Hello,

We equip and service window workshops, and we build our own machines so that our fitters can repair them on site. We now need a machine that lays silicone into the joint between glass and frame, all round a finished window or door. Today this is done by hand, and the beads vary.

Frames run from 300 x 300 to 1,500 x 2,700 mm, are up to 100 mm thick and weigh up to 200 kg at the largest size. They lie flat and come off trolleys that set to any height from 650 to 900 mm. The joint lies at least 40 mm inside the frame's edge. The bead is about 4 x 3 mm and should follow the joint within 1 mm, corners included. A frame of 1,200 x 1,600 should take no more than 90 s, from start until the head is home again.

The silicone has one part, flows like 100 Pa s and comes in straight-sided 20 L pails, 285 mm in bore and 385 mm high. Rate the sealant line for 80 bar, because winter batches are stiff.

Customers have a 220 V, 50 Hz, 16 A socket and air at 0.6 MPa; please stay within 2 kW. The floor space is 4.0 x 3.5 m with everything in use. The machine must pass a door 2.5 m wide, and whatever sticks out may come off for that. Our lift truck takes 1,000 kg. The electrical equipment must meet EN 60204-1.

We plan 60 machines a year and aim at 15,000 euros each for parts and labour. Our works saws, welds, turns, mills, cuts and folds sheet, and has a small paint line. Regular suppliers do castings, plastic mouldings, extrusions, gear cutting, grinding, plating, printed parts, circuit boards and springs.

One fitter with ordinary tools should be able to change any wearing part.

Regards,
Head of equipment

# The design

**What the frame and the bead demand**

The joint of a 1,200 x 1,600 frame is at most 5.6 m long. At 100 mm/s that takes 56 s, which leaves 34 s for travel and corners. A 4 x 3 mm bead at that speed needs 1.2 cm³/s. The nozzle must lean into the joint and face each side in turn, so the head needs three straight axes and one turning axis. The load cases are 200 kg on the table, an overtravel stop from 300 mm/s, and 80 bar in the sealant.

**1. The frame lies still and the bridge moves**

A fixed bridge over a moving table needs twice the frame's length, 5.4 m, and the room has 4.0 m. So the bridge travels 2,745 mm along a bed of 1,600 x 3,150, and the carriage travels 1,550 mm across. The nozzle covers y = -108 to 2,637. A 2,700 frame laid flush with the last slat reaches from -75 to 2,625.

**2. A welded bed, milled only where rails and racks lie**

A casting or a bed machined all over would spend the cost aim on surfaces that nothing touches. The bed is S235 hollow section, mostly 200 x 100 x 3. Flat-bar pads are welded on, then milled with a 2 mm shoulder that aligns rails and racks. Each side's rail pad is two lengths, because our router can't span one of 3.1 m.

**3. A table for both the largest and the smallest frame**

Ten aluminium slats, 50 x 40 x 4, carry polyethylene caps at 775 mm. With 200 kg spread over all ten, each takes 200 N and sags 5 x 200 x 1,560³ / (384 x 69,000 x 152,000) = 0.94 mm. A 300 mm frame would fall between the two table sections, so two bars 150 mm apart carry it there. An air clamp between the bars pushes each frame against a fence. Its jaw stops 290 mm from the fence at one end of its stroke and leaves 15 mm beside a 1,500 frame at the other.

**4. Racks, with a motor on each side of the bridge**

A ball screw with a 22 mm core, held at both ends over 3 m, whirls near 2.2 x 10⁸ x 22 / 3,000² = 540 rpm. With a lead of 10 it would have to turn at 1,800. Racks have no such limit.

The switches trip 22 mm before the buffers, so stopping from 300 mm/s takes 0.3² / (2 x 0.022) = 2.0 m/s². The bridge with its carriage and head is estimated at 166 kg, which makes 340 N. A motor on one side only would rack the bridge: 340 N x 0.82 m over blocks 0.21 m apart puts 1.3 kN on the front pair and as much on the rear, and the far side lags. Two 400 W servos give 2 x 1.27 x 10 x 0.9 / 0.02 = 1,140 N.

Each drives through a 4:1 planetary reducer and a 24:60 belt. The pinion runs in its own two bearings, so the rack's force stays off the reducer. The bearing cartridge has 0.75 mm of play all round in the upright, which sets the tooth mesh.

**5. A box beam, and the same motor across**

The beam is 200 x 150 x 4. With 37 kg at mid-span it sags 363 x 1,560³ / (48 x 206,000 x 10.4 x 10⁶) = 0.013 mm. One rail lies on its front and one on its top. The carriage needs about 76 N to stop, and the same 400 W servo on a 10:1 reducer gives 570 N. It is far too strong, but one spare motor then serves three places.

**6. A lift that holds when power fails**

The slide and head weigh about 17 kg and would turn a ball screw backwards, so the 200 W servo has a brake. The 16 x 5 screw gives 0.64 x 0.9 x 2π / 0.005 = 720 N against 170 N of weight. The stroke of 150 mm takes the tip from 5 mm above the table to 55 mm above the thickest frame.

**7. The head turns about the nozzle's tip**

If the tip were off the turning axis, every corner would need a correcting move of X and Y. The gun therefore leans 45 degrees with its tip on the axis. An arc slot sets the lean from 35 to 46 degrees without moving the tip.

One lap takes 360 of the 410 degrees available. A hose led straight to the head would twist by that much each time, so sealant passes down a hollow spindle from a swivel, and air and signals pass a slip ring. The head makes half of each quarter turn on the last 40 mm before a corner: 45 degrees at 180 degrees/s allows 160 mm/s.

The 100 W servo with its 20:1 reducer is limited to 2.8 N m, with 8.5 at peak. Whether that is enough with the swivel seal's drag has to be tested.

**8. The sealant is metered at the pail and shut off at the gun**

A frame uses 5,600 x 12 mm³ = 67 cm³, so a pail lasts about 300 frames. Carried on the bridge, it would be dead weight in every stop. It stands beside the bed on its own stand.

Two air cylinders of 100 bore pull the follower down with 4.4 kN at 0.3 MPa, about 0.7 bar on the sealant. A 3 cm³ gear pump meters it. At 1.2 cm³/s the 8.4 m of DN13 hose takes 15 bar, and spindle, head hose and gun about 50. At 65 bar the pump needs 6.5 x 10⁶ x 3 x 10⁻⁶ / 2π = 3.1 N m of the 15 available.

A needle 46 mm behind the tip stops the drip that a long hose would give. Its spring seats it with 127 N, against 57 N from sealant at the relief valve's 80 bar.

**9. Cables, hoses and the stop circuit**

One energy chain runs beside the bed and one behind the beam. The sealant hose runs in them in two lengths with a union at the bridge, so either can be changed alone. The stop button has its own cable to a safety relay. The relay drops the air's dump valve at once, which shuts the gun, and has the PLC brake the drives. From 300 mm/s that takes the bridge 0.3 / 2.0 = 0.15 s; with its power cut at once it would coast on. Both contactors therefore drop 0.5 s later, and the Z brake then sets.

**How each family is made at 60 a year**

- Bed, bridge and stand: sawn tube and laser-cut plate, welded in jigs, then milled or drilled. Closed tubes need vent holes.
- Covers, trays, table rails and pendant: folded DC01 sheet, with inside radii of one thickness.
- Carriage, slide and head: 6061 plate, milled and anodised. Dowels locate the main joints, so a replaced plate returns to its place.
- Spindle and most of the gun: turned stainless steel and brass.
- Pinions: C45, hobbed, with hardened teeth.
- Pinion and belt guards: printed nylon. Five per machine don't pay for moulds.
- Bought: guides, racks, servos, reducers, belts, ball screw, cylinders, pump, slip ring and controls.

**Order of assembly and service**

1. Weld the bed, machine its pads, paint and level it.
2. Fit X rails, blocks, racks and buffers.
3. Bolt on the uprights, square the beam on them, and dowel it.
4. Fit the X drives, then carriage, lift, slide, spindle and gun.
5. Fit clamp, table, cabinet and pendant.
6. Build the pail unit, join the hoses and bleed them.
7. Close the covers, test the stop circuit and seal a trial frame.

For service, four screws free each drive cover. The nozzle tip unscrews while the needle's seat stays shut.

**Check against the brief**

- Frame sizes: met at both ends of travel. A 100 mm frame passes 39 mm under the bridge's lowest bolts.
- 200 kg: met when spread over all ten slats, with 0.94 mm of sag. The table rails' 3 mm flanges, which carry the slats' ends, bend under 100 x 20 / 75 = 27 MPa, of the 140 that DC01 bears. The same weight on five slats doubles both.
- 90 s: met by calculation, about 75 s: 56 s of bead, 14 s of travel, and the rest for corners and lift. Stiff batches laid more slowly, and homing after the light curtain has cut the drives for loading, must fit into the 15 s left; both are to be timed.
- 1 mm: to be tested, corners above all. In height the slats' sag alone can take 0.94 mm under the heaviest frame; how the feeler's readings make up for it has to be worked out.
- Pail: met, though narrowly; the wiper takes bores from 270 to 286. The raised follower clears the rim of a 385 mm pail by 70.
- 80 bar: to be tested. The needle's spring holds it and the DN13 hose is rated at 210 bar; the seals of swivel and needle and the short hose on the head have yet to prove it. The pump's relief valve is set to 80 bar, as at 160 a blocked line would reach twice its rating; a batch too stiff for that has to be laid more slowly.
- Supply: the servos' ratings add up to 1.5 kW and the pump's to 0.1 kW. The 2 kW is to be measured. The air is enough for ram and gun: the ram works at 0.3 MPa, and at 0.4 the needle's piston lifts with 178 N against the spring's 155. For the clamp it isn't shown: at 0.6 MPa it pushes with 480 N, less its own friction, and a 200 kg frame takes about 400 to slide. That friction has to be measured before release; if it takes the difference, the clamp needs a larger bore.
- Trolley height: met, 775 mm, within the 650 to 900.
- Floor space: missed until the guards have their places. The machine without them takes about 3.5 x 3.0 m. That leaves 0.5 m each way for fence and light curtain; whether they fit is still to be worked out.
- Door: met, 2.20 m of the 2.5 with pendant and pail unit off.
- Truck: met by estimate. The mass budget is 710 kg, and the sum of the pieces comes nearer 805, of the 1,000 allowed; to be weighed.
- EN 60204-1: the main switch is 630 mm high, over the least 600. The rest is to be tested.
- Service by one fitter: to be tried.
- 15,000 euros: not costed; parts and hours have to be priced before release. The welded bed, the shared motor and parts without moulds serve it.

Weak spots:

- At the X drives' peak, the tooth force loads the inner pinion bearing with 1,810 x 44.5 / 27 = 3.0 kN. With the belt's pull it nears 3.3 of its static 3.75 kN.
- The ram has no brake and hangs on trapped air. A torn tube could drop it on the hands of whoever changes the pail, so both cylinders need spring-closed rod locks, released only while the ram is meant to move, and longer piston and push rods, as the crosshead now comes down to 25 mm above the cylinders; the locks' grip has to be worked out from the raised weight and the cylinders' pull, and so has their release, as the air trapped in the ram's tubes would hold them open.
- The X drives can push with 3,400 N and nothing fences the bridge, so each site needs its own guarding. We must supply it with the machine: a fence, and on the loading side a light curtain, at a distance to be worked out from the bridge's measured stopping time. It must stop the machine as the stop button does, with the contactors dropping only after the drives have braked, or the bridge coasts on. Should the PLC fail to brake, the bridge runs under power for another 0.5 s x 300 mm/s = 150 mm and then coasts; the distance must cover that too.

The model below still lacks the rod locks with their longer rods and the guards. No machine goes to a customer until both are in.

design.py (build123d, millimetres) builds the pieces and their assembly, and ends with product, the parts list, where each made piece names the folder of its shop programs. Its other words: bodies: what moves as one, the first standing still; joins: how the copies of a body hold; joints: a tree, each at 0 in the pose drawn; stops: copies that meet at the end of a range; couples: gears, screws, belts and cables; springs: their two ends; cables: drawn only; order: each copy with the way it comes from, and how far; show: about six seconds of the product at work; stands: false if it is held, hung or bolted down; mounted: what a wall, door or bench holds; carries: the load of its use; yearly: how many are made in a year; spec: the ratings, loads, sizes and flows of such a product; drives: what moves each axis; tools: tool points with their payload; unit: two parts of one bought reducer or screw. Part 1 of 6:

FILE: design.py
"""Window sealing gantry for 1500 x 2700 work. x across the table, y along it from the loading end, z up."""

import math
from functools import cache

from build123d import *


# ---------------------------------------------------------------- standards
PITCH = {3: 0.5, 4: 0.7, 5: 0.8, 6: 1, 8: 1.25, 10: 1.5, 12: 1.75, 16: 2}  # ISO metric coarse
CLEAR = {3: 3.4, 4: 4.5, 5: 5.5, 6: 6.6, 8: 9, 10: 11}
CAP_HEAD = {3: 5.5, 4: 7, 5: 8.5, 6: 10, 8: 13, 10: 16}  # ISO 4762
BUTTON_HEAD = {4: (7.6, 2.2), 5: (9.5, 2.75), 6: (10.5, 3.3), 8: (14, 4.4)}  # ISO 7380
LOCK_WASHER = {4: (8, 0.5), 5: (10, 0.6), 6: (11, 0.7), 8: (15, 0.8)}  # serrated, captive under the button heads and the other screws of short grip
BUTTON_H = {d: LOCK_WASHER[d][1] + h for d, (head, h) in BUTTON_HEAD.items()}
COUNTERBORE = {4: (8, 4.5), 5: (10, 5.5), 6: (11, 6.5)}
G14, G38, G12 = (13.16, 1.337), (16.66, 1.337), (20.96, 1.814)  # ISO 228 pipe threads
M8_FINE, M12_FINE, M14_FINE, M20_FINE, M20_NUT, M25_NUT, M27_FINE = (8, 1), (12, 1), (14, 1.5), (20, 1.5), (20, 1), (25, 1.5), (27, 1.5)
KEY = {3: (3, 1.8, 1.4), 5: (5, 3, 2.3), 6: (6, 3.5, 2.8), 8: (7, 4, 3.3)}  # DIN 6885 by width: height, depth in the shaft and in the hub
KEY_PLAY = 0.1  # in the Y pinion's keyway, which slides over the reducer's key; its end screw clamps it
RIVET_NUT_D, SLAT_NUT_D = 11, 9  # M8 and M6 blind rivet nuts
DOWEL_FITS = (7.98, 8.02)  # reamed tight and sliding for an 8 mm dowel
PIN, PIN_FITS, PIN_DEPTH = (6, 20), (5.98, 6.02), 12  # the dowels of carriage and slide
LEAD_IN = 0.5
CLINCH_D = 5.4  # M4 self-clinching nut
B6000, B7001, B6202, B6005 = (10, 26, 8), (12, 28, 8), (15, 35, 11), (25, 47, 12)
PRESS = 0.01  # K7 seats for outer rings
RAIL_PITCH = 60
HG20 = dict(rail=(20, 17.5), sink=(6, 9.5, 8.5), block=(77.5, 44, 30), holes=(36, 32), screw=5, depth=6)  # 20 mm profile rail
HG15 = dict(rail=(15, 15), sink=(4.5, 7.5, 5.3), block=(61.4, 34, 28), holes=(26, 26), screw=4, depth=5)  # 15 mm profile rail
BLOCK_SINK = 8.5  # counterbore in a 15 plate, so that an M5x12 stops short of the floor of a block's hole
MODULE, PINION_TEETH, FACE_W, BACKLASH = 2, 20, 20, 0.1
PINION_R, TOOTH_PITCH = MODULE * PINION_TEETH / 2, math.pi * MODULE
RACK_H, RACK_HOLE_PITCH, RACK_HOLE_BACK = 20, 125, 8
SERVO_400 = dict(size=60, length=99, pilot=(50, 3), shaft=(14, 30), pcd=70, screw=5)
SERVO_200 = dict(SERVO_400, length=116)  # with its brake
SERVO_100 = dict(size=40, length=72, pilot=(30, 2.5), shaft=(8, 25), pcd=46, screw=4)
STEPPER = dict(size=86, length=100, pilot=(73, 2), shaft=(14, 32), pcd=98.4, screw=6)  # NEMA 34
GEAR_60 = dict(d=60, body=45, length=76, pilot=(40, 3), shaft=(14, 35), collar=(17, 5), key=5, pcd=52, screw=5, motor=SERVO_400)
GEAR_40 = dict(d=40, body=41, length=69, pilot=(26, 2), shaft=(10, 26), collar=(12, 3), key=3, pcd=34, screw=4, motor=SERVO_100)  # two stages
GEAR_86 = dict(d=86, body=72, length=110, pilot=(60, 3), shaft=(20, 40), collar=(25, 4), key=6, pcd=70, screw=6, motor=STEPPER)
MOTOR_FLANGE_T, SENSOR_L, SENSOR_GAP, TRANSMITTER_H = 6, 60, 1, 145
WASHERS = {5: (5.3, 10, 1), 6: (6.4, 12, 1.6), 10: (10.5, 20, 2)}  # ISO 7089
LOCK_25, LOCK_20, LOCK_12 = (25, 38, 10.5), (20, 32, 9.5), (12, 21, 7.6)  # GUK self-locking nuts
GUARD_T, TIE_H, CLIP_T = 3, 14, 2
BELT_PITCH, BELT_T = 5, 1.8  # HTD 5M
SHEET, SHEET_GAP = 1.5, 0.2  # covers; the inside bend radius is one thickness

# ---------------------------------------------------------------- bed
BED_W, BED_L = 1600, 3150
TUBE_W, TUBE_H, TUBE_WALL = 100, 200, 3
SIDE_X, INNER_W = (BED_W - TUBE_W) / 2, BED_W - 2 * TUBE_W
LOWER_Z, UPPER_Z = 90, 505  # undersides of the lower and upper beams
BED_TOP = UPPER_Z + TUBE_H
LEG_YS = (475, BED_L - 475)
END_T = 4
BEAM_RUN = BED_L - 2 * END_T
FOOT_T, TOE, GUSSET_H, GUSSET_T, LEVEL_Y = 15, 90, 85, 8, 55
BEARER = (100, 50)
BEARER_YS = (400, 2000, 2650)
SEAT_W, SEAT_T, END_SEAT_W = 60, 10, 80
SEAT_TOP = BED_TOP + SEAT_T
PAD_W, PAD_T, PAD_Z = 75, 10, 662
NEAR_PAD, FAR_PAD = (END_T, 1635), (1635, BED_L - END_T)  # each rail pad is two lengths that the router can span
SHOULDER = 2  # the datum edge that rails and racks are pressed against
PAD_X = BED_W / 2 + PAD_T
X_RAIL_Z, X_RAIL_L, X_RAIL_HOLES = 680, 3130, 52
X_PINION_Z, X_RACK_TEETH, X_RACK_HOLES, X_RACK_BEYOND = 607, 464, 24, 24
VENT_D, VENT_FROM_END = 7, 40  # lets the air out of a tube that is welded shut

# ---------------------------------------------------------------- table and clamp
TABLE_X, TABLE_Z = BED_W / 2, 775
SECTION_L, SECTION_YS = 1210, (640, 2080)
CHANNEL_T, CHANNEL_TOP, CHANNEL_FOOT, CHANNEL_SCREW_X, CHANNEL_SCREWS = 3, 40, 60, 750, (-400, -130, 130, 400)
SLAT_W, SLAT_H, SLAT_WALL, SLAT_L, SLAT_PITCH, SLAT_SCREW_X = 50, 40, 4, 1580, 260, 780
FACING_LIP = (1.5, 4)
SLAT_YS = [k * SLAT_PITCH for k in range(-2, 3)]
FENCE_X, FENCE_H = TABLE_X - CHANNEL_TOP, 30
CLAMP_Y = sum(SECTION_YS) / 2
CLAMP_START, CLAMP_STROKE, CLAMP_SLIDER, CLAMP_END, CLAMP_AXIS_H, CLAMP_SLIDER_H = -662, 1225, 120, 20, 26, 49
CLAMP_TUBE, CLAMP_ROD, CLAMP_ROD_Y, CLAMP_HALF = 34, 20, 38, 54
CLAMP_RUN = CLAMP_STROKE + CLAMP_SLIDER
CLAMP_FEET, CLAMP_PAD = (-30, CLAMP_RUN + 30), (40, 180)
CLAMP_PAD_XS = [CLAMP_FEET[0] + k * (CLAMP_FEET[1] - CLAMP_FEET[0]) // 3 for k in range(4)]
SUPPORT, SUPPORT_YS = (20, 10), (-75, 75)  # two bars beside the clamp carry a frame of 300 x 300
CLAMP_FOOT_HOLES = [(0, -28), (0, 28)]
JAW_X, JAW, JAW_ARM_W, JAW_ARM_T = -108, (30, 40, 43), 50, 8
JAW_SLEEVE, JAW_SLEEVE_HEAD = (8, JAW[2] - COUNTERBORE[5][1]), (9.6, 1.5)  # takes a screw's preload past the acetal
JAW_HOLES, SLIDER_HOLES = [(JAW_X, -10), (JAW_X, 10)], [(x, y) for x in (25, 95) for y in (-19, 19)]

# ---------------------------------------------------------------- bridge
BRIDGE_Y, X_RANGE = 2950, (-2700, 45)  # buffer to buffer; a frame of 2700 lies flush with the last slat, and its joints 40 or more inside its edges
DOG_BACK = 15  # the switches meet a dog at each end of X and Y 22 before the buffer, which is the braking distance from 300 mm/s
UPRIGHT_X, UPRIGHT_T, UPRIGHT_TOP = PAD_X + HG20["block"][2], 15, 926
UPRIGHT_TOP_W, UPRIGHT_W, UPRIGHT_FOOT_W = 80, 188, 95  # half widths
UPRIGHT_KNEE_Z, UPRIGHT_STEP_Z, UPRIGHT_FOOT_Z = 715, 640, 505
X_BLOCK_YS = (-105, 105)
X_HOME = (-60, 530)
POST, POST_Z = (30, 100), 730
CAP_PLATE, CAP_T = (150, 180), 12
CAP_X = UPRIGHT_X + UPRIGHT_T - CAP_PLATE[0] / 2
CAP_SCREWS, CAP_HOLE, CAP_DOWELS = [(x, y) for x in (-55, 38) for y in (-70, 70)], 14, [(-10, -70), (-10, 70)]
BEAM_L, BEAM_D, BEAM_H, BEAM_WALL = 1930, 200, 150, 4
BEAM_Z = UPRIGHT_TOP + 2 * CAP_T
BEAM_TOP, BEAM_FRONT = BEAM_Z + BEAM_H, -BEAM_D / 2
Y_PAD, Y_RACK_PAD_T = (30, 8), 12
FRONT_RAIL_Z, FRONT_RAIL_HOLES, TOP_RAIL_Y, TOP_RAIL_HOLES = 975, 31, -65, 29
Y_PINION_Y, Y_RACK_TEETH, Y_RACK_HOLES, Y_GEAR = 18, 260, 13, 10
NIP_GUARD, NIP_GUARD_HOLES = (26, 12, 36, 47), [(-40, 0), (40, 0)]  # inside radius, reach toward the rack, height, half width
Y_STROKE, HEAD_X = 1550, 500
BRACKET, BRACKET_T, BRACKET_HOLES, BUFFER_H, BUFFER = (60, 80, 65), 8, [(33, -14), (33, 14)], 48, (40, 30)
X_BUFFER_Z, Y_BUFFER_Y = 572, -14
X_BRACKET_YS = (BRIDGE_Y + X_RANGE[0] - UPRIGHT_FOOT_W - BUFFER[1], BRIDGE_Y + X_RANGE[1] + UPRIGHT_FOOT_W + BUFFER[1] + BRACKET_T)
COVER_X, COVER_TOP_Z, COVER_KNEE_Z, COVER_STEP_Z, COVER_FOOT_Z = 958, 924, 725, 605, 506
COVER_TOP_W, COVER_FOOT_W, COVER_DEPTH, COVER_FOOT_DEPTH = 87, 100, 120, 88
COVER_SCREW_ZS = (660, 700)
BULGE_W, BULGE_ZS, BULGE_DEPTH, BULGE_BEND = 77, (663, 822), 133, 54

# X drive
X_MOTOR_TEETH, X_WHEEL_TEETH, X_BELT_CENTRES, X_PULLEY_W, X_GEAR = 24, 60, 142, 22, 4
PINION_START = 1 - HG20["block"][2]  # from the upright's inner face
CARTRIDGE_D, CARTRIDGE_FLANGE, CARTRIDGE_PCD, CARTRIDGE_ZS = 48, (76, 8), 62, (-7, 31)  # at peak force the inner bearing takes 3.3 kN of its 3.75
CARTRIDGE_BORE, X_SHOULDER_D = 30, 20
MESH_PLAY = 1.5  # round the cartridge and its screws: it sets the tooth mesh
X_GUARD, X_GUARD_HOLES = (52, 97, 42), [(-44, 85), (44, 85)]  # half width, top, depth
X_PULLEY_Z, X_SHAFT_END = 34, 55.5
SPACER = (14, 47)
MOTOR_PLATE, MOTOR_SLOTS = (104, 76, 8), [(x, y) for x in (-42, 42) for y in (-25, 25)]
X_KEY, WASHER_T = (5, 18), 2

# ---------------------------------------------------------------- carriage: origin in the corner between front plate and deck
CARRIAGE_W, PLATE_T = 220, 15
CARRIAGE_Y = BEAM_FRONT - Y_PAD[1] - HG20["block"][2]
DECK_Z = BEAM_TOP + Y_PAD[1] + HG20["block"][2] + PLATE_T
FRONT_ZS, DECK_D, EAR = (-208, 407), 286, (5, 40)
Y_BRACKET_X = Y_STROKE / 2 + CARRIAGE_W / 2 + EAR[0] + BUFFER[1] + BRACKET_T
Y_BLOCK_XS, DECK_SCREW_XS = (-45, 45), (-95, -45, 45, 95)
Z_RANGE = (-100, 50)
Z_RAIL_XS, Z_RAIL_Z, Z_RAIL_HOLES = (-70, 70), 77, 8
Z_SCREW_Y, Z_SCREW_D, Z_LEAD, NUT_D, NUT_PCD = 35, 16, 5, 28, 38  # SFU1605
FOOT_FLOAT = 0.5  # room under the screw's lower bearing, which floats in an H7 seat
NUT_BLOCK, NUT_BLOCK_Z, BUMPER_T = (44, 30), 108, 8
NUT_BLOCK_HOLES = [(x, z) for x in (-12, 12) for z in (7, 23)]
SLOT_W, SLOT_ZS = 50, (NUT_BLOCK_Z + Z_RANGE[0] - BUMPER_T, NUT_BLOCK_Z + NUT_BLOCK[1] + Z_RANGE[1] + BUMPER_T)
MOUNT, MOUNT_Z, MOUNT_LIP, RETAINER, RETAINER_PCD = (70, 77), 205, 3, (48, 5), 38
MOUNT_HOLES = [(x, z) for x in (-28, 28) for z in (10, 50)]
MOUNT_FLOOR = MOUNT_LIP + 2 * B7001[2] - 0.2  # the retainer bears on the outer rings
Z_HOME, Y_HOME, HEAD_WAY, HEAD_WAY_D, DECK_NOTCH = (-55, 366), (75, 218), (-85, 386), 34, (-100, -56, 240)
Z_LIMIT, COUPLING_SCREWS = (-44, 231), [(10, 6), (10, 29)]  # the slide's top edge leaves the lower switch 8 before the bumper
DECK_PINS, MOUNT_PINS = [(x, -PLATE_T / 2) for x in (-58, 58)], [(-28, 30), (28, 30)]
HOOD_TOP_D, HOOD_KNEE_Z, HOOD_SCREW_YS = 103, 232, (40, 210)
HOSE_CLIP_AT = (-98, 190)
LOUVRE, LOUVRES, LOUVRE_PITCH, LOUVRE_AT = (76, 12, 5), 11, 21, (100, 90)
BOARD, BOARD_AT, BOARD_HOLES, BOARD_LIFT = (104, 56, 1.6), (8, 230), [(x, y) for x in (-48, 48) for y in (-24, 24)], 8
SOCKETS = {"Trunk": (-20, 20), "Z limit": (5, 20), "Slip ring": (22, 20), "Pressure": (-32, -20), "C home": (-16, -20), "Valve": (0, -20), "Z home": (16, -20), "Y home": (32, -20)}

# ---------------------------------------------------------------- slide: origin on the nozzle's axis, on top of the lower shelf
SLIDE_Z, SLIDE_W, SLIDE_T, SLIDE_BOTTOM, SLIDE_FACE = 1330, 200, 12, -330, 165
SPINDLE_Y = BRIDGE_Y + CARRIAGE_Y - PLATE_T - HG15["block"][2] - SLIDE_T - SLIDE_FACE
Z_BLOCK_ZS = (-195, 45)
SHELF_W, SHELF_T, SHELF_NOSE, SHELF_GAP, SHELF_SCREW_XS = 120, 16, 58, 130, (-40, 0, 40)
SHELF_TOP, SHELF_PIN_XS = SHELF_GAP + SHELF_T, (-20, 20)
HOUSING_D, HOUSING_BORE, HOUSING_FLANGE, HOUSING_PCD = 70, 40, (100, 14), 85
HOUSING_TOP, SHELF_BORE = SHELF_TOP + HOUSING_FLANGE[1], HOUSING_D + 0.1
SWIVEL_CAP_T, SWIVEL_D, SWIVEL_L, SWIVEL_PILOT, SWIVEL_PCD, SWIVEL_PORT_Z, SWIVEL_PORT_TURN = 16, 56, 114, (30, 2), 45, 86, 105
SWIVEL_Z = HOUSING_TOP + SWIVEL_CAP_T
PILOT_RELIEF = 0.3  # the swivel body seats on its face alone
REGISTER, GALLERY, GALLERY_Z, WEEP_D = (64, 3), (22, 5), 9, 4  # the housing centres the cap; what passes the seal drains from a gallery
JOURNAL_D, JOURNAL_TOP, SPINDLE_BORE, SPINDLE_COLLAR, SWIVEL_SEAL = 16, 200, 8, (29, 4), (22, 5)
C_CENTRES, C_TEETH, C_PULLEY_Z, C_PULLEY_W, C_GEAR = 100, 40, -46, 16, 20
C_PLATE, C_SLOTS, C_WINDOW = (46, 92, 6), [(x, y) for x in (-14, 14) for y in (-36, 36)], (41, 47)
C_GUARD, C_GUARD_HOLES = (37, -55, 46), [(47, 70), (47, 125)]  # inside radius, underside, opening
SLIDE_CLIP, SLIDE_CLIP_Y, SLIDE_EARTH = 28, 100, (-52, 148)
SPINDLE_STEP, STEM_D, SPINDLE_END = -58, 20, -160
SLIP_RING, SLIP_STAY, SLIP_WAY, HUB_WAY = (86, 53), (52, 15), (-46, 40), (38, 0)
SPINDLE_SLEEVE, HUB_SLEEVE_BORE, SLIP_BORE, SLIP_PLAY, SLIP_SCREW = (26, 30), STEM_D + 0.05, 25.4, 0.5, (5, 30)
SLIP_FLAT, SLIP_FLAT_Z = (12, 6), 5  # under the slip ring's set screw: distance from the axis and width; height over the hub
HUB_D, HUB_ZS = 100, (-142, -126)
C_HOME, VALVE_AT, VALVE_HOLES = (28, C_CENTRES), (-49, -25), [(0, -12), (0, 12)]

# ---------------------------------------------------------------- head: origin at the nozzle's tip
TIP_Z, GUN_LEAN, C_RANGE = 880, 45, (-180, 230)
HEAD_TOP = SLIDE_Z + HUB_ZS[0] - TIP_Z
HEAD_FACE, HEAD_T, HEAD_HALF, HEAD_SCREW_XS = 22, 10, 35, (-22, 0, 22)
ARC_R, LEANS, HEAD_FOOT, HEAD_RIGHT = 105, (35, 46), 50, 72  # at every lean, plate and clamp pass over the highest frame, and the gun clears the slide
GUN_CLAMP, GUN_CLAMP_Z, GUN_CLAMP_HOLE, GUN_CLAMP_NOSE = (50, 18), 95, 19, 30
FEELER_AT, FEELER_D, FEELER_STROKE, GUIDE, GUIDE_Z, WHEEL = (32, 8), 8, 12, (30, 60), 70, (30, 10)
GUIDE_HOLES, CORNER_AT, CORNER_HOLES = [(-10, 12), (10, 48)], (-14, 114), [(0, -14), (0, 14)]
FEELER_Z, FEELER_TOP, FEELER_SWITCH_Z, FEELER_PLAY, COLLAR = 35, 180, 141, 0.1, (16, 8)  # the switch trips after 3 mm
FEELER_FOOT = FEELER_Z + WHEEL[1]  # the collar sets the wheel from 10 to 35 above the tip, to suit the frame; the stroke is that of the highest setting

# gun, along its own axis from the tip
TIP_L, TIP_THREAD, TIP_BORE = 30, 8, 3
NOZZLE_L, NOZZLE_THREAD, NOZZLE_SEAL, GUN_RING = 44, 18, (14.2, 20, 1.5), (25, 1.8)
SEAT_D, SEAT_Z, SEAT_BORE = 2.4, 46, 7
GUN_D, GUN_L, GUN_NOSE, CHAMBER, INLET_Z, GUN_SEAL = 30, 145, 12, (9, 130), 123, (9, 5)
LANTERN_L, LANTERN_WAIST, LANTERN_WEEP_D, GUN_WEEP_D = 12, (7, 3), 2, 2.5
LANTERN_HEAD, LANTERN_PLAY = (12, 11), 0.1  # its bore in the body and its length; its play on that bore and on its floor
LANTERN_RING, LANTERN_GROOVE = (9.5, 1.5), (8, 10)  # O-ring round the head; its groove, from and to
NEEDLE_D, NEEDLE_LIFT, SEAL_PLATE = 3, 4, (25.2, 4)
NEEDLE_FLATS, NEEDLE_FLATS_Z = (1.25, 5), 165  # for a 2.5 spanner, between seal plate and piston, where no seal runs: distance from the axis and width
CUP_D, CUP_BORE, CUP_TOP, CUP_WALL, AIR_PORT_Z = 34, 24, 210, 4, 165.5
AIR_FLAT = (16, 12)  # sealing face of the M5 air port (ISO 16030), for the elbow's gasket: distance from the axis and width
PISTON_Z, PISTON_T, PISTON_GROOVE = 170, 10, (20.5, 2.8)
# The spring holds the needle shut at the relief valve's 80 bar, and yields its whole lift to air at 0.4 MPa.
GUN_SPRING, FEELER_SPRING = (2.2, 20, 6, 44), (0.8, 13, 8, 60)  # wire, outside, active coils, free length

# ---------------------------------------------------------------- pail unit
PAIL_AT, PAIL_TURN = (-1392, 1540), 12
STAND_T, STAND_H, STAND_TUBE, STAND_WALL, STAND_TIE_Z, STAND_FOOT = 15, 600, 40, 2, 120, (80, 35, 5)
STAND_OUTLINE, STAND_LEGS = [(75, -275), (160, -140), (160, 140), (75, 275)], (130, 110)
PAIL_Z = STAND_H + STAND_T
PAIL_BORE, PAIL_H = 285, 385  # 20 L, straight-sided
KEEPER, KEEPER_Y, KEEPER_RELIEF, KEEPER_SCREW_XS = (345, 60, 12), 145.5, (40, 329, 5), (-18, 18)  # guides the pail, and catches its lowest rib
PAIL_STOP_R, PAIL_STOP_ANGLES = 153, (-28, 28)  # the heads of two screws
RAM_YS, RAM_BORE, RAM_CAP, RAM_L, RAM_ROD, RAM_TIES, RAM_RANGE = (-215, 215), 100, (112, 35), 550, 25, 84, (-155, 295)  # SC100 x 450
CROSSHEAD, CROSSHEAD_Z = (70, 520, 25), 1370  # at its lowest it leaves 25 for a finger
PUSH_ROD_Y, PUSH_ROD_D, HAND_VALVE_Y, HAND_VALVE_HOLES = 92, 50, 162, [(-22, 0), (22, 0)]
ROD_FOOT, ROD_FOOT_HOLES = (96, 64, 12), [(x, y) for x in (-37, 37) for y in (-18, 18)]
RAM_CLIP, RAM_CLIP_Y, INLET_RING = 14, 135, (29, 2.5)
FOLLOWER, FOLLOWER_Z, FOLLOWER_LEAD, INLET_D = (265, 30), 775, (10, 8), 24
WIPER, WIPER_Z = (249, 288, 8), 17  # its lip bends to bores from 270 to 286
BLOW_OFF_AT, BLOW_OFF_H, BLOW_OFF_D = (72, 72), 45, 5
FOLLOWER_TOP = FOLLOWER_Z + FOLLOWER[1]
PUMP_H, PUMP_GEAR, PUMP_OUTLET, PUMP_HOLES = 250, 10, (-62, 0), [(x, y) for x in (-48, 48) for y in (-48, 48)]
VENT_AT, VENT_TOP, VENT_ROD_D, VENT_SEAL = (75, 22), 1300, 14, (10.2, 14, 1)
STAY_Z, STAY_T = 1270, 5

# ---------------------------------------------------------------- pendant
ARM_Y, ARM_Z, ARM_X, ARM_D, ARM_WALL, ARM_R = 2720, 275, 1245, 42, 3, 85
ARM_FLANGE, ARM_HOLES, ARM_WAY_D, ARM_BORE = (100, 8), [(x, y) for x in (-35, 35) for y in (-35, 35)], 24, 32
PENDANT_Z, PENDANT_W, PENDANT_SLOPE, PENDANT_LEAN, PENDANT_D = 1052, 314, 284, 24, 166
SCREEN, SCREEN_CUT, SCREEN_AT = (204, 160), (192, 148), (-38, 174)
BUTTON_X, BUTTON_YS, BUTTON_HOLE = 102, (236, 168, 96), 22.5  # 22 mm controls
PENDANT_SCREW_ZS, SCREEN_HOLES, STIFFENER_YS = (40, 220), [(-85, 0), (85, 0)], (-70, 56)

# ---------------------------------------------------------------- cabinet and cable ways
CABINET, CABINET_AT, CABINET_BAR, CABINET_SCREWS = (800, 400, 250), (-150, 300), (50, 10), [(x, y) for x in (-370, 370) for y in (-170, 170)]
CABINET_Y = LEG_YS[1] + CABINET_BAR[1]
PANEL_Z, DRIVE_XS, DRIVE_Y, DIN_Y, DIN_L = 15, [300 - 70 * k for k in range(6)], 85, -95, 660
DRIVE_HOLES, DIN_HOLES = [(0, -85), (0, 85)], [(-320, 0), (320, 0)]
DIN_SIZES = {"Breaker": (36, 84, 76), "Mains filter": (50, 90, 60), "Contactor": (45, 78, 90), "Safety relay": (23, 90, 115), "Power supply": (40, 90, 115), "PLC": (182, 90, 85), "Terminal strip": (110, 56, 50)}
LID_SCREWS = [(x, y) for x in (-390, 390) for y in (-120, 120)]
AIR_UNITS, AIR_HOLES = {"Air regulator": (110, 85), "Valve bank": (-110, 85)}, [(0, -42), (0, 42)]
TRAY, TRAY_T, TRAY_WALL, INNER_TRAY_W, TRAY_ARM = (96, 30, 1500), 2, 70, 76, (25, 3, 150)
CHAIN_IN, CHAIN_H, CHAIN_PLATE, CHAIN_LINK, CHAIN_HOLES = 76, 34, 2.5, 50, [(12, -15), (36, -15)]
CHAIN_END_T, CHAIN_SEAT_T = 6, 4
X_CHAIN_X, X_CHAIN_R, X_CHAIN_START, X_CHAIN_BEND, X_CHAIN_END = -900, 100, 1600, 3000, 2925
Y_CHAIN_Y, Y_CHAIN_R, Y_CHAIN_BEND, Y_CHAIN_END = BEAM_D / 2 + TRAY[0] / 2, 90, 675, 460
X_CHAIN_Z = UPRIGHT_FOOT_Z - CHAIN_SEAT_T - CHAIN_H - 2 * X_CHAIN_R  # the tray's floor
Y_CHAIN_Z, INNER_TRAY_Z = DECK_Z - PLATE_T - CHAIN_H - 2 * Y_CHAIN_R, 317
# Sealant hose: PTFE-lined DN13, 210 bar, least bend radius 90. At 100 Pa s and 1.2 cm3/s its 8.4 m take 15 bar, spindle, head hose and gun 50.
HOSE_D, HOSE_R, HOSE_LANE, FERRULE, FITTING_BORE = 20, 100, 26, (25, 50), 10
UNION_Y, UNION_HOLES = 2820, [(0, -10), (0, 10)]
TRAY_HOLES_FROM, INNER_TRAY, INNER_TRAY_L = (-690, -60), (-650, 2125), 1250
BEAM_WAY, BEAM_WAY_D, BEAM_EXIT_Z = (-X_CHAIN_X, -55), 64, 1020
MAIN_ENTRY, PUMP_ENTRY, ENTRY_DS = (35, 215), (-130, 215), (52, 32)
STOP_WAY, MAINS_AT, PENDANT_WAY = (-60, 180), (-160, 180), (ARM_Z - CABINET_AT[1], ARM_Y - CABINET_Y)
ISOLATOR, ISOLATOR_AT, ISOLATOR_HOLES, ISOLATOR_GLANDS = (80, 110, 70), (550, 630), [(-48, 0), (48, 0)], [(-20, 35), (20, 35)]  # on the bed's far end, over the 600 of EN 60204-1
PLUG_AT, EARTH_STUD, LID_STUD, BED_EARTH_Z = (-150, 3080), (372, -60), (340, -160), 560

# ================================================================ helpers
WAY = {"+X": (1, 0, 0), "-X": (-1, 0, 0), "+Y": (0, 1, 0), "-Y": (0, -1, 0), "+Z": (0, 0, 1), "-Z": (0, 0, -1)}
UP, DOWN = (Align.CENTER, Align.CENTER, Align.MIN), (Align.CENTER, Align.CENTER, Align.MAX)
CUT = Mode.SUBTRACT


def sin(a):
    return math.sin(math.radians(a))


def cos(a):
    return math.cos(math.radians(a))


def frame(origin, x, z):
    return Plane(origin, x_dir=WAY.get(x, x), z_dir=WAY.get(z, z)).location


def on(face, level, points=((0, 0),)):
    """Places on a face that looks along an axis; a point gives the other two coordinates in the order x, y, z."""
    k = "XYZ".index(face[1])
    return [frame((*p[:k], level, *p[k:]), "+Y" if k == 0 else "+X", face) for p in points]


def row(count, pitch):
    return [(k - (count - 1) / 2) * pitch for k in range(count)]


def bolt_circle(pcd, at=(0, 0)):
    return [(at[0] + pcd / 2 * cos(a), at[1] + pcd / 2 * sin(a)) for a in (45, 135, 225, 315)]


def shifted(points, at):
    return [(at[0] + x, at[1] + y) for x, y in points]


def block_holes(guide, centres, upright=False):
    along, across = guide["holes"]
    w, h = (across, along) if upright else (along, across)
    return [(x + i * w / 2, y + j * h / 2) for x, y in centres for i in (-1, 1) for j in (-1, 1)]


def slab(x0, x1, y0, y1, z0, z1, mode=Mode.ADD):
    with Locations(((x0 + x1) / 2, (y0 + y1) / 2, (z0 + z1) / 2)):
        Box(abs(x1 - x0), abs(y1 - y0), abs(z1 - z0), mode=mode)


def bosses(places, d, height):
    with Locations(*places):
        Cylinder(d / 2, height, align=UP)


def disc(d, z0, z1, at=(0, 0), mode=Mode.ADD):
    with Locations((*at, z0)):
        Cylinder(d / 2, z1 - z0, align=UP, mode=mode)


def holes(places, d, depth):
    with Locations(*places):
        Cylinder(d / 2, depth, align=DOWN, mode=CUT)


def counterbores(places, size, depth, sink=None):
    holes(places, COUNTERBORE[size][0], sink or COUNTERBORE[size][1])
    holes(places, CLEAR[size], depth)


def tap_drill(d, pitch):
    return round((d - pitch) * 10 + 0.01) / 10


def tapped(places, thread, depth):
    """Blind tapped holes, drilled two and a half pitches deeper."""
    d, pitch = thread if isinstance(thread, tuple) else (thread, PITCH[thread])
    core, floor = tap_drill(d, pitch), depth + 2.5 * pitch
    tool = turned([(0, 0), (d, 0), (d, -depth), (core, -depth), (core, -floor), (0, -floor - 0.3 * core)], Mode.PRIVATE)
    with Locations(*places):
        add(tool, mode=CUT)


def dowel_holes(places):
    """Blind, reamed for a press fit."""
    d = PIN_FITS[0]
    tool = turned([(0, 0), (d, 0), (d, -PIN_DEPTH), (0, -PIN_DEPTH - 0.3 * d)], Mode.PRIVATE)
    with Locations(*places):
        add(tool, mode=CUT)


def lead_in(d, z, at=(0, 0)):
    """Chamfers the mouth of an upright bore."""
    with Locations((*at, z)):
        Cone(d / 2, d / 2 + LEAD_IN, LEAD_IN, align=DOWN, mode=CUT)


def turned(profile, mode=Mode.ADD):
    """Revolves (diameter, z) corners about z."""
    return revolve(Face(Wire.make_polygon([(d / 2, 0, z) for d, z in profile])), Axis.Z, mode=mode)


def prism(points, plane, amount, radius=0, mode=Mode.ADD):
    with BuildSketch(plane) as sketch:
        Polygon(*points, align=None)
        if radius:
            fillet(sketch.vertices(), radius)
    return extrude(sketch.sketch, amount, dir=plane.z_dir, mode=mode)


def window(w, h, radius, plane, at, amount):
    prism(shifted([(-w / 2, -h / 2), (w / 2, -h / 2), (w / 2, h / 2), (-w / 2, h / 2)], at), plane, amount, radius, CUT)


def box_tube(w, h, wall, length):
    """A rectangular hollow section along z, about the origin."""
    with BuildSketch() as section:
        RectangleRounded(w, h, 2 * wall)
        RectangleRounded(w - 2 * wall, h - 2 * wall, wall, mode=CUT)
    extrude(section.sketch, length / 2, both=True)


def setting_slots(points, size, t):
    """Slots along y that set a belt's tension or a tooth mesh."""
    with BuildSketch() as slots:
        with Locations(*points):
            SlotCenterToCenter(5, CLEAR[size], rotation=90)
    extrude(slots.sketch, t, mode=CUT)


def keyway(bore, key, z0, z1, play=0.0):
    """DIN 6885 keyway in a hub, toward +x."""
    slab(0, bore / 2 + KEY[key][2], -(key + play) / 2, (key + play) / 2, z0, z1, CUT)


def key_seat(shaft, key, z, length):
    """DIN 6885 key seat in a shaft, toward +x."""
    with BuildSketch(Plane.YZ.offset(shaft / 2 - KEY[key][1])) as seat:
        with Locations((0, z)):
            SlotOverall(length, key, rotation=90)
    extrude(seat.sketch, key, mode=CUT)


def shaft_flat(side, distance, width, z):
    """A flat across a shaft, on its +y or -y side."""
    slab(-distance, distance, side * distance, side * 2 * distance, z - width / 2, z + width / 2, CUT)


def flap_plane(a, b, angle, t):
    """The outer face of a flap that is folded up from the panel's edge a-b: x along the edge, y away from the bend."""
    along = (Vector(*b) - Vector(*a)).normalized()
    out, up = Vector(along.Y, -along.X), Vector(0, 0, 1)
    root = Vector(*a) + out * 2 * t * sin(angle) + up * 2 * t * (1 - cos(angle))
    return Plane(root, x_dir=along, z_dir=along.cross(out * cos(angle) + up * sin(angle)))


def flap(length, depth, wider=0.0):
    return [(-wider, 0), (length + wider, 0), (length + wider, depth), (-wider, depth)]


def folded(t, panel, flaps):
    """Sheet metal: a panel on z = 0, corners counter-clockwise, with flaps (from, to, angle, outline) folded up."""
    prism(panel, Plane.XY, t)
    for a, b, angle, outline in flaps:
        edge = Face(Wire.make_polygon([(*a, 0), (*b, 0), (*b, t), (*a, t)]))
        revolve(edge, Axis((*b, 2 * t), Vector(*a) - Vector(*b)), angle)
        prism(outline, flap_plane(a, b, angle, t), -t)


def channel(t, length, width, legs):
    """Blank of a channel along x; its width and legs are outside sizes. A leg of 0 is left off."""
    y0, y1 = -width / 2 + 2 * t * bool(legs[0]), width / 2 - 2 * t * bool(legs[1])
    panel = [(-length / 2, y0), (length / 2, y0), (length / 2, y1), (-length / 2, y1)]
    return t, panel, [(panel[k], panel[k + 1], 90, flap(length, leg - 2 * t)) for k, leg in zip((0, 2), legs) if leg]


def pinion_teeth(z0, z1):
    """Involute teeth of 20 degrees, one of them on +x."""
    base, root, tip = PINION_R * cos(20), PINION_R - 1.25 * MODULE, PINION_R + MODULE
    involute = lambda r: math.degrees(math.sqrt((r / base) ** 2 - 1) - math.acos(base / r))
    half = lambda r: math.degrees((TOOTH_PITCH / 2 - BACKLASH) / 2 / PINION_R) + involute(PINION_R) - involute(r)
    point = lambda r, a: (r * cos(a), r * sin(a))
    radii, step = [base + (tip - base) * f for f in (0, 0.15, 0.4, 0.7, 1)], 360 / PINION_TEETH
    foot, knee, low = half(base) + 2.4, half(base) + 0.5, root + 0.5
    with BuildSketch(Plane.XY.offset(z0)) as wheel:
        with BuildLine():
            for a in (k * step for k in range(PINION_TEETH)):
                for s in (-1, 1):
                    ThreePointArc(point(root, a + s * foot), point(low, a + s * knee), point(base, a + s * half(base)))
                    Spline(*[point(r, a + s * half(r)) for r in radii])
                ThreePointArc(point(tip, a - half(tip)), point(tip, a), point(tip, a + half(tip)))
                ThreePointArc(point(root, a + foot), point(root, a + step / 2), point(root, a + step - foot))
        make_face()
    extrude(wheel.sketch, z1 - z0, dir=(0, 0, 1))


# ================================================================ bed
X_RACK_Y = BRIDGE_Y + (X_RACK_BEYOND - X_RACK_TEETH / 2) * TOOTH_PITCH
X_RACK_BACK = X_PINION_Z + PINION_R - MODULE + RACK_H
X_RAIL_POINTS = [(BED_L / 2 + y, X_RAIL_Z) for y in row(X_RAIL_HOLES, RAIL_PITCH)]
X_RACK_POINTS = [(X_RACK_Y + y, X_RACK_BACK - RACK_HOLE_BACK) for y in row(X_RACK_HOLES, RACK_HOLE_PITCH)]
X_BRACKET_POINTS = [(y - u, X_BUFFER_Z + v) for y in X_BRACKET_YS for u, v in BRACKET_HOLES]
SEAT_POINTS = [(CHANNEL_SCREW_X, y + d) for y in SECTION_YS for d in CHANNEL_SCREWS]


def x_dogs(side):
    return [(BRIDGE_Y + end + back + side * X_HOME[0], X_HOME[1]) for end, back in zip(X_RANGE, (DOG_BACK, -DOG_BACK))]


def make_side_beam(side):
    with BuildPart() as p:
        box_tube(TUBE_W, TUBE_H, TUBE_WALL, BEAM_RUN)
        nuts = [(UPPER_Z + TUBE_H / 2 - z, y - BED_L / 2) for y, z in X_BRACKET_POINTS + x_dogs(side)]
        holes(on("+X" if side > 0 else "-X", side * TUBE_W / 2, nuts), RIVET_NUT_D, TUBE_WALL)
        holes(on("+Y", TUBE_H / 2), VENT_D, TUBE_WALL)
    return p.part


def make_vented_tube(w, h, length, wall=TUBE_WALL):
    with BuildPart() as p:
        box_tube(w, h, wall, length)
        holes(on("+Y", h / 2, [(0, length / 2 - VENT_FROM_END)]), VENT_D, wall)
    return p.part


def make_leg():
    return make_vented_tube(TUBE_H, TUBE_W, UPPER_Z - FOOT_T)


def make_pendant_leg():
    with BuildPart() as p:
        box_tube(TUBE_H, TUBE_W, TUBE_WALL, UPPER_Z - FOOT_T)
        arm = (ARM_Y - LEG_YS[1], ARM_Z - (UPPER_Z + FOOT_T) / 2)
        holes(on("-Y", -TUBE_W / 2, shifted(ARM_HOLES, arm)), RIVET_NUT_D, TUBE_WALL)
        holes(on("-Y", -TUBE_W / 2, [arm]), ARM_WAY_D, TUBE_W)
    return p.part


def make_lower_beam():
    return make_vented_tube(TUBE_W, TUBE_H, LEG_YS[1] - LEG_YS[0] - TUBE_H)


def make_middle_post():
    return make_vented_tube(TUBE_H, TUBE_W, UPPER_Z - LOWER_Z - TUBE_H)


def make_end_tie():
    return make_vented_tube(TUBE_W, TUBE_H, INNER_W)


def make_middle_tie():
    return make_vented_tube(TUBE_W, TUBE_W, INNER_W)


def make_bearer():
    return make_vented_tube(*BEARER, INNER_W)


def make_end_plate():
    with BuildPart() as p:
        Box(BED_W, SEAT_TOP - UPPER_Z, END_T, align=UP)
    return p.part


def make_switch_plate():
    """The far end plate, which carries the main switch."""
    return make_flat(BED_W, SEAT_TOP - UPPER_Z, END_T, (shifted(ISOLATOR_HOLES, (ISOLATOR_AT[0], (UPPER_Z + SEAT_TOP) / 2 - ISOLATOR_AT[1])), 5))


def make_foot():
    with BuildPart() as p:
        slab(-TUBE_W / 2, TUBE_W / 2, -TUBE_H / 2 - TOE, TUBE_H / 2, 0, FOOT_T)
        holes(on("+Z", FOOT_T, [(0, -TUBE_H / 2 - LEVEL_Y)]), 16, FOOT_T)  # M16 levelling screw
    return p.part


def make_gusset():
    with BuildPart() as p:
        prism([(0, 0), (TOE, 0), (TOE, 3), (3, GUSSET_H), (0, GUSSET_H)], Plane.XY, GUSSET_T)
    return p.part


def make_flat(length, width, t, *patterns):
    """Flat bar along x, with patterns (points, diameter) of through holes."""
    with BuildPart() as p:
        Box(length, width, t, align=UP)
        for points, d in patterns:
            holes(on("+Z", t, points), d, t)
    return p.part


def make_pad(length, width, t, shoulder, *patterns):
    """A seat for rails and racks, milled once it is welded on; its shoulder stands between two values of y."""
    with BuildPart() as p:
        add(make_flat(length, width, t, *patterns))
        slab(-length / 2, length / 2, *shoulder, t, t + SHOULDER)
    return p.part


X_SHOULDER = (X_RACK_BACK - PAD_Z, X_RAIL_Z - HG20["rail"][0] / 2 - PAD_Z)


def make_rail_pad(side, span):
    start, end = span
    local = lambda points: [(side * (y - (start + end) / 2), z - PAD_Z) for y, z in points if start < y < end]
    return make_pad(end - start, PAD_W, PAD_T, X_SHOULDER, (local(X_RAIL_POINTS), 5), (local(X_RACK_POINTS), 6))


def make_table_seat(side):
    return make_flat(BEAM_RUN, SEAT_W, SEAT_T, ([(y - BED_L / 2, side * (TABLE_X - SEAT_W / 2 - x)) for x, y in SEAT_POINTS], 6))


def make_end_seat():
    return make_flat(2 * (TABLE_X - SEAT_W), END_SEAT_W, SEAT_T)


def make_clamp_pad():
    return make_flat(*CLAMP_PAD, SEAT_T, (CLAMP_FOOT_HOLES + [(0, y) for y in SUPPORT_YS], 6))


def make_cabinet_bar():
    points = [(CABINET_AT[1] + y - (LOWER_Z + BED_TOP) / 2, 0) for x, y in CABINET_SCREWS if x > 0]
    return make_flat(BED_TOP - LOWER_Z, *CABINET_BAR, (points, 8), ([(BED_EARTH_Z - (LOWER_Z + BED_TOP) / 2, 0)], 6))


def make_tray_arm():
    leg, t, length = TRAY_ARM
    with BuildPart() as p:
        prism([(0, 0), (leg, 0), (leg, t), (t, t), (t, leg), (0, leg)], Plane.XY, length)
    return p.part


TRAY_BLANK = channel(TRAY_T, TRAY[2], TRAY[0], (TRAY_WALL, TRAY[1]))


def make_tray():
    with BuildPart() as p:
        folded(*TRAY_BLANK)
        holes(on("+Z", TRAY_T, [q for x in TRAY_HOLES_FROM for q in shifted(CHAIN_HOLES, (x, 0))]), CLEAR[6], TRAY_T)
    return p.part


INNER_TRAY_BLANK = channel(TRAY_T, INNER_TRAY_L, INNER_TRAY_W, (TRAY[1], TRAY[1]))


def make_inner_tray():
    with BuildPart() as p:
        folded(*INNER_TRAY_BLANK)
    return p.part


def make_buffer_bracket():
    base, height, width = BRACKET
    with BuildPart() as p:
        prism([(0, 0), (base, 0), (base, BRACKET_T), (BRACKET_T, BRACKET_T), (BRACKET_T, height), (0, height)], Plane.XY.offset(-width / 2), width)
        holes(on("+Y", BRACKET_T, BRACKET_HOLES), CLEAR[8], BRACKET_T)
        holes(on("+X", BRACKET_T, [(BUFFER_H, 0)]), CLEAR[8], BRACKET_T)
    return p.part


# ================================================================ table
CHANNEL_BLANK = channel(CHANNEL_T, SECTION_L, TABLE_Z - SEAT_TOP, (CHANNEL_FOOT, CHANNEL_TOP))
FENCE_BLANK = channel(CHANNEL_T, SECTION_YS[1] - SECTION_YS[0] + SECTION_L, CHANNEL_TOP, (0, FENCE_H))
ALL_SLAT_YS = [y + d for y in SECTION_YS for d in SLAT_YS]


def make_table_rail():
    half = (TABLE_Z - SEAT_TOP) / 2
    with BuildPart() as p:
        folded(*CHANNEL_BLANK)
        holes(on("+Y", half, [(y, TABLE_X - SLAT_SCREW_X) for y in SLAT_YS]), CLEAR[6], CHANNEL_T)
        holes(on("-Y", -half, [(y, TABLE_X - CHANNEL_SCREW_X) for y in CHANNEL_SCREWS]), CLEAR[6], CHANNEL_T)
    return p.part


def make_fence():
    with BuildPart() as p:
        folded(*FENCE_BLANK)
        holes(on("+Z", CHANNEL_T, [(y - CLAMP_Y, TABLE_X - CHANNEL_TOP / 2 - SLAT_SCREW_X) for y in ALL_SLAT_YS]), CLEAR[6], CHANNEL_T)
    return p.part


def make_slat():
    with BuildPart() as p:
        Box(SLAT_W, SLAT_H, SLAT_L)
        Box(SLAT_W - 2 * SLAT_WALL, SLAT_H - 2 * SLAT_WALL, SLAT_L, mode=CUT)
        holes(on("+Y", SLAT_H / 2, [(0, -SLAT_SCREW_X), (0, SLAT_SCREW_X)]), SLAT_NUT_D, SLAT_WALL)
    return p.part


FACING_L = 2 * (FENCE_X - 3)


def make_facing(width):
    """A polyethylene cap, on which a frame of 200 kg slides with 400 N; it has room to grow between the rails."""
    (lip, depth), half = FACING_LIP, FACING_L / 2
    with BuildPart() as p:
        slab(-half, half, -width / 2 - lip, width / 2 + lip, -depth, CHANNEL_T)
        slab(-half, half, -width / 2, width / 2, -depth, 0, CUT)
    return p.part


def make_support_bar():
    with BuildPart() as p:
        Box(FACING_L, *SUPPORT, align=UP)
        counterbores(on("+Z", SUPPORT[1], [(CLAMP_START + x, 0) for x in CLAMP_PAD_XS]), 6, SUPPORT[1])
    return p.part


def make_jaw_arm():
    with BuildPart() as p:
        slab(JAW_X - JAW[0] / 2, CLAMP_SLIDER - 10, -JAW_ARM_W / 2, JAW_ARM_W / 2, 0, JAW_ARM_T)
        holes(on("+Z", JAW_ARM_T, JAW_HOLES), 5, JAW_ARM_T)
        counterbores(on("+Z", JAW_ARM_T, SLIDER_HOLES), 4, JAW_ARM_T)
    return p.part


def make_jaw():
    with BuildPart() as p:
        Box(*JAW, align=UP)
        fillet(p.edges().filter_by(Axis.Z), 3)
        places = on("+Z", JAW[2], shifted(JAW_HOLES, (-JAW_X, 0)))
        holes(places, COUNTERBORE[5][0], COUNTERBORE[5][1] + JAW_SLEEVE_HEAD[1])
        holes(places, JAW_SLEEVE[0] + 0.2, JAW[2])
    return p.part


def make_jaw_sleeve():
    """Its head lies on z = 0."""
    (d, length), (head, t), bore = JAW_SLEEVE, JAW_SLEEVE_HEAD, CLEAR[5]
    with BuildPart() as p:
        turned([(bore, 0), (head - 0.6, 0), (head, 0.3), (head, t), (d, t), (d, length - 0.3), (d - 0.6, length), (bore, length)])
    return p.part


# ================================================================ bridge: an upright's origin is the pinion's axis on its inner face
def from_pinion(points):
    return [(y, z - X_PINION_Z) for y, z in points]


def symmetric(half):
    """An outline from its right half, given from the bottom up."""
    return [*half, *[(-x, y) for x, y in reversed(half)]]


X_BLOCK_POINTS = from_pinion(block_holes(HG20, [(y, X_RAIL_Z) for y in X_BLOCK_YS]))
X_SPACER_POINTS = shifted(MOTOR_SLOTS, (0, X_BELT_CENTRES))
CHAIN_PLATE_POINTS = [(-30, UPRIGHT_T / 2), (30, UPRIGHT_T / 2)]


def make_upright():
    with BuildPart() as p:
        half = [(UPRIGHT_FOOT_W, UPRIGHT_FOOT_Z), (UPRIGHT_FOOT_W, UPRIGHT_STEP_Z), (UPRIGHT_W, UPRIGHT_STEP_Z), (UPRIGHT_W, UPRIGHT_KNEE_Z), (UPRIGHT_TOP_W, UPRIGHT_TOP)]
        prism(symmetric(from_pinion(half)), Plane.XY, UPRIGHT_T)
        holes(on("+Z", UPRIGHT_T), CARTRIDGE_D + MESH_PLAY, UPRIGHT_T)
        holes(on("+Z", UPRIGHT_T, X_BLOCK_POINTS), CLEAR[5], UPRIGHT_T)
        holes(on("+Z", UPRIGHT_T, bolt_circle(CARTRIDGE_PCD) + X_SPACER_POINTS + X_GUARD_HOLES), 6, UPRIGHT_T)
        holes(on("+Z", UPRIGHT_T, from_pinion([X_HOME])), M8_FINE[0], UPRIGHT_T)
        holes(on("+Z", UPRIGHT_T, NIP_GUARD_HOLES), 4, UPRIGHT_T)
        for face, s in (("+X", 1), ("-X", -1)):
            tapped(on(face, s * UPRIGHT_W, [(z - X_PINION_Z, UPRIGHT_T / 2) for z in COVER_SCREW_ZS]), 5, 11)
        tapped(on("-Y", UPRIGHT_FOOT_Z - X_PINION_Z, CHAIN_PLATE_POINTS), 5, 11)
    return p.part


def make_upright_post():
    with BuildPart() as p:
        box_tube(*POST, TUBE_WALL, UPRIGHT_TOP - POST_Z)
    return p.part

def make_upright_cap():
    # The wide holes take up the welded span; the dowel holes are reamed through both plates once the bridge is squared
    return make_flat(*CAP_PLATE, CAP_T, (CAP_SCREWS, CAP_HOLE), (CAP_DOWELS, DOWEL_FITS[1]))


def make_beam_foot():
    return make_flat(*CAP_PLATE, CAP_T, (CAP_SCREWS, 10), (CAP_DOWELS, DOWEL_FITS[0]))


Y_BRACKET_POINTS = [(s * (Y_BRACKET_X - u), Y_BUFFER_Y + v) for s in (-1, 1) for u, v in BRACKET_HOLES]
Y_DOGS = [(s * (Y_STROKE / 2 - DOG_BACK) + Y_HOME[0], CARRIAGE_Y + Y_HOME[1]) for s in (-1, 1)]


def make_beam():
    """Along z; its x is the machine's y and its y is up."""
    with BuildPart() as p:
        box_tube(BEAM_D, BEAM_H, BEAM_WALL, BEAM_L)
        holes(on("+Y", BEAM_H / 2, [(y, x) for x, y in Y_BRACKET_POINTS + Y_DOGS]), RIVET_NUT_D, BEAM_WALL)
        holes(on("-Y", -BEAM_H / 2, [(BEAM_WAY[1], s * BEAM_WAY[0]) for s in (-1, 1)]), BEAM_WAY_D, BEAM_WALL)
        holes(on("+X", BEAM_D / 2, [(BEAM_EXIT_Z - BEAM_Z - BEAM_H / 2, X_CHAIN_X)]), BEAM_WAY_D, BEAM_WALL)
    return p.part


def make_beam_cap():
    with BuildPart() as p:
        Box(BEAM_D, BEAM_H, END_T, align=UP)
        fillet(p.edges().filter_by(Axis.Z), 2 * BEAM_WALL)
    return p.part


def rail_length(count):
    return (count - 1) * RAIL_PITCH + 40


Y_SHOULDER, RACK_SHOULDER = (-Y_PAD[0] / 2, -HG20["rail"][0] / 2), (RACK_HOLE_BACK, Y_PAD[0] / 2)


def make_y_pad(count):
    return make_pad(rail_length(count), *Y_PAD, Y_SHOULDER, ([(x, 0) for x in row(count, RAIL_PITCH)], 5))


def make_rack_pad():
    return make_pad(round(Y_RACK_TEETH * TOOTH_PITCH), Y_PAD[0], Y_RACK_PAD_T, RACK_SHOULDER, ([(x, 0) for x in row(Y_RACK_HOLES, RACK_HOLE_PITCH)], 6))


CHAIN_END_POINTS = [(-X_CHAIN_X - UPRIGHT_X + y, BRIDGE_Y - X_CHAIN_END - x) for x, y in CHAIN_HOLES]
UNION_AT = (-X_CHAIN_X - UPRIGHT_X + HOSE_LANE, BRIDGE_Y - UNION_Y)


def make_chain_plate():
    """Carries the X chain's end and, on an arm beside the rising cables, the hose union."""
    x, y = UNION_AT
    with BuildPart() as p:
        prism([(0, -40), (x + 18, -40), (x + 18, y + 20), (x - 11, y + 20), (x - 11, 40), (0, 40)], Plane.XY, CHAIN_SEAT_T, 4)
        holes(on("+Z", CHAIN_SEAT_T, [(x, y) for y, x in CHAIN_PLATE_POINTS]), CLEAR[5], CHAIN_SEAT_T)
        holes(on("+Z", CHAIN_SEAT_T, CHAIN_END_POINTS + shifted(UNION_HOLES, UNION_AT)), CLEAR[6], CHAIN_SEAT_T)
    return p.part


def cover_blank():
    half = from_pinion([(COVER_FOOT_W, COVER_FOOT_Z), (COVER_FOOT_W, COVER_STEP_Z), (UPRIGHT_W - SHEET, COVER_STEP_Z), (UPRIGHT_W - SHEET, COVER_KNEE_Z), (COVER_TOP_W, COVER_TOP_Z)])
    panel, flaps = symmetric(half), []
    for k, depth, start, end in ((0, COVER_FOOT_DEPTH, 0, 2), (2, COVER_DEPTH, 0, 0.2), (3, COVER_DEPTH, 0.2, 0)):
        way = (Vector(*half[k + 1]) - Vector(*half[k])).normalized()
        a, b = tuple(Vector(*half[k]) + way * start)[:2], tuple(Vector(*half[k + 1]) - way * end)[:2]
        outline = flap(math.dist(a, b), depth - 2 * SHEET)
        flaps += [(a, b, 90, outline), ((-b[0], b[1]), (-a[0], a[1]), 90, outline)]
    return SHEET, panel, flaps


def make_drive_cover():
    low, high = (z - X_PINION_Z for z in BULGE_ZS)
    with BuildPart() as p:
        folded(*cover_blank())
        window(2 * BULGE_W - 20, high - low, 10, Plane.XY, (0, (low + high) / 2 + 10), SHEET)
        for face, s in (("+X", 1), ("-X", -1)):
            holes(on(face, s * (UPRIGHT_W + SHEET), [(z - X_PINION_Z, COVER_X - UPRIGHT_X - UPRIGHT_T / 2) for z in COVER_SCREW_ZS]), CLEAR[5], SHEET)
    return p.part


def bulge_blank():
    low, high = (z - X_PINION_Z for z in BULGE_ZS)
    panel = [(-BULGE_W, low), (BULGE_W, low), (BULGE_W, high), (-BULGE_W, high)]
    h, depth, wider = high - low, BULGE_DEPTH - 2 * SHEET, SHEET - SHEET_GAP
    roof = (BULGE_DEPTH - SHEET * (2 - cos(BULGE_BEND))) / sin(BULGE_BEND)
    side = [(-wider, 0), (h + wider, 0), (h + wider + depth * cos(BULGE_BEND) / sin(BULGE_BEND), depth), (-wider, depth)]
    return SHEET, panel, [(panel[1], panel[2], 90, side), (panel[3], panel[0], 90, [(h - x, y) for x, y in reversed(side)]),
                          (panel[0], panel[1], 90, flap(2 * BULGE_W, depth, wider)), (panel[2], panel[3], BULGE_BEND, flap(2 * BULGE_W, roof, wider))]


def make_motor_bulge():
    with BuildPart() as p:
        folded(*bulge_blank())
    return p.part


def wheel_guard_blank():
    w, top, depth = X_GUARD
    panel = [(-w, -w), (w, -w), (w, top), (-w, top)]
    return SHEET, panel, [(panel[a], panel[b], 90, flap(math.dist(panel[a], panel[b]), depth)) for a, b in ((1, 2), (3, 0), (0, 1))]


def make_wheel_guard():
    with BuildPart() as p:
        folded(*wheel_guard_blank())
        holes(on("+Z", SHEET, X_GUARD_HOLES), CLEAR[6], SHEET)
        holes(on("+Z", SHEET), 11, SHEET)  # clears the shaft's end screw
    return p.part


X_KEY_Z = X_PULLEY_Z + X_PULLEY_W / 2 - 1


def make_pinion_shaft():
    d, teeth_end = B6202[0], PINION_START + FACE_W
    with BuildPart() as p:
        pinion_teeth(PINION_START, teeth_end)
        turned([(0, teeth_end), (X_SHOULDER_D, teeth_end), (X_SHOULDER_D, CARTRIDGE_ZS[0]), (d, CARTRIDGE_ZS[0]), (d, X_SHAFT_END - 0.5), (d - 1, X_SHAFT_END), (0, X_SHAFT_END)])
        tapped(on("+Z", X_SHAFT_END), 5, 12)
        key_seat(d, X_KEY[0], X_KEY_Z, X_KEY[1])
    return p.part


def make_cartridge():
    (z0, z1), (flange_d, flange_t), seat, width = CARTRIDGE_ZS, CARTRIDGE_FLANGE, B6202[1] - PRESS, B6202[2]
    face = UPRIGHT_T + flange_t
    with BuildPart() as p:
        turned([(seat + 1, z0), (CARTRIDGE_D - 2, z0), (CARTRIDGE_D, z0 + 1), (CARTRIDGE_D, UPRIGHT_T), (flange_d, UPRIGHT_T), (flange_d, face), (44, face), (44, z1), (seat + 1, z1),
                (seat, z1 - 0.5), (seat, z1 - width), (CARTRIDGE_BORE, z1 - width), (CARTRIDGE_BORE, z0 + width), (seat, z0 + width), (seat, z0 + 0.5)])
        holes(on("+Z", face, bolt_circle(CARTRIDGE_PCD)), 6 + MESH_PLAY, flange_t)
    return p.part


def make_sleeve(bore, d, length):
    with BuildPart() as p:
        turned([(bore, 0), (d - 0.6, 0), (d, 0.3), (d, length - 0.3), (d - 0.6, length), (bore, length)])
    return p.part


def make_bearing_spacer():
    return make_sleeve(B6202[0] + 0.2, X_SHOULDER_D, CARTRIDGE_ZS[1] - CARTRIDGE_ZS[0] - 2 * B6202[2])


def make_spacer():
    return make_sleeve(CLEAR[6], *SPACER)


def make_motor_plate():
    w, h, t = MOTOR_PLATE
    with BuildPart() as p:
        Box(w, h, t, align=UP)
        fillet(p.edges().filter_by(Axis.Z), 6)
        holes(on("+Z", t), GEAR_60["pilot"][0] + 0.04, t)
        holes(on("+Z", t, bolt_circle(GEAR_60["pcd"])), CLEAR[5], t)
        setting_slots(MOTOR_SLOTS, 6, t)
    return p.part
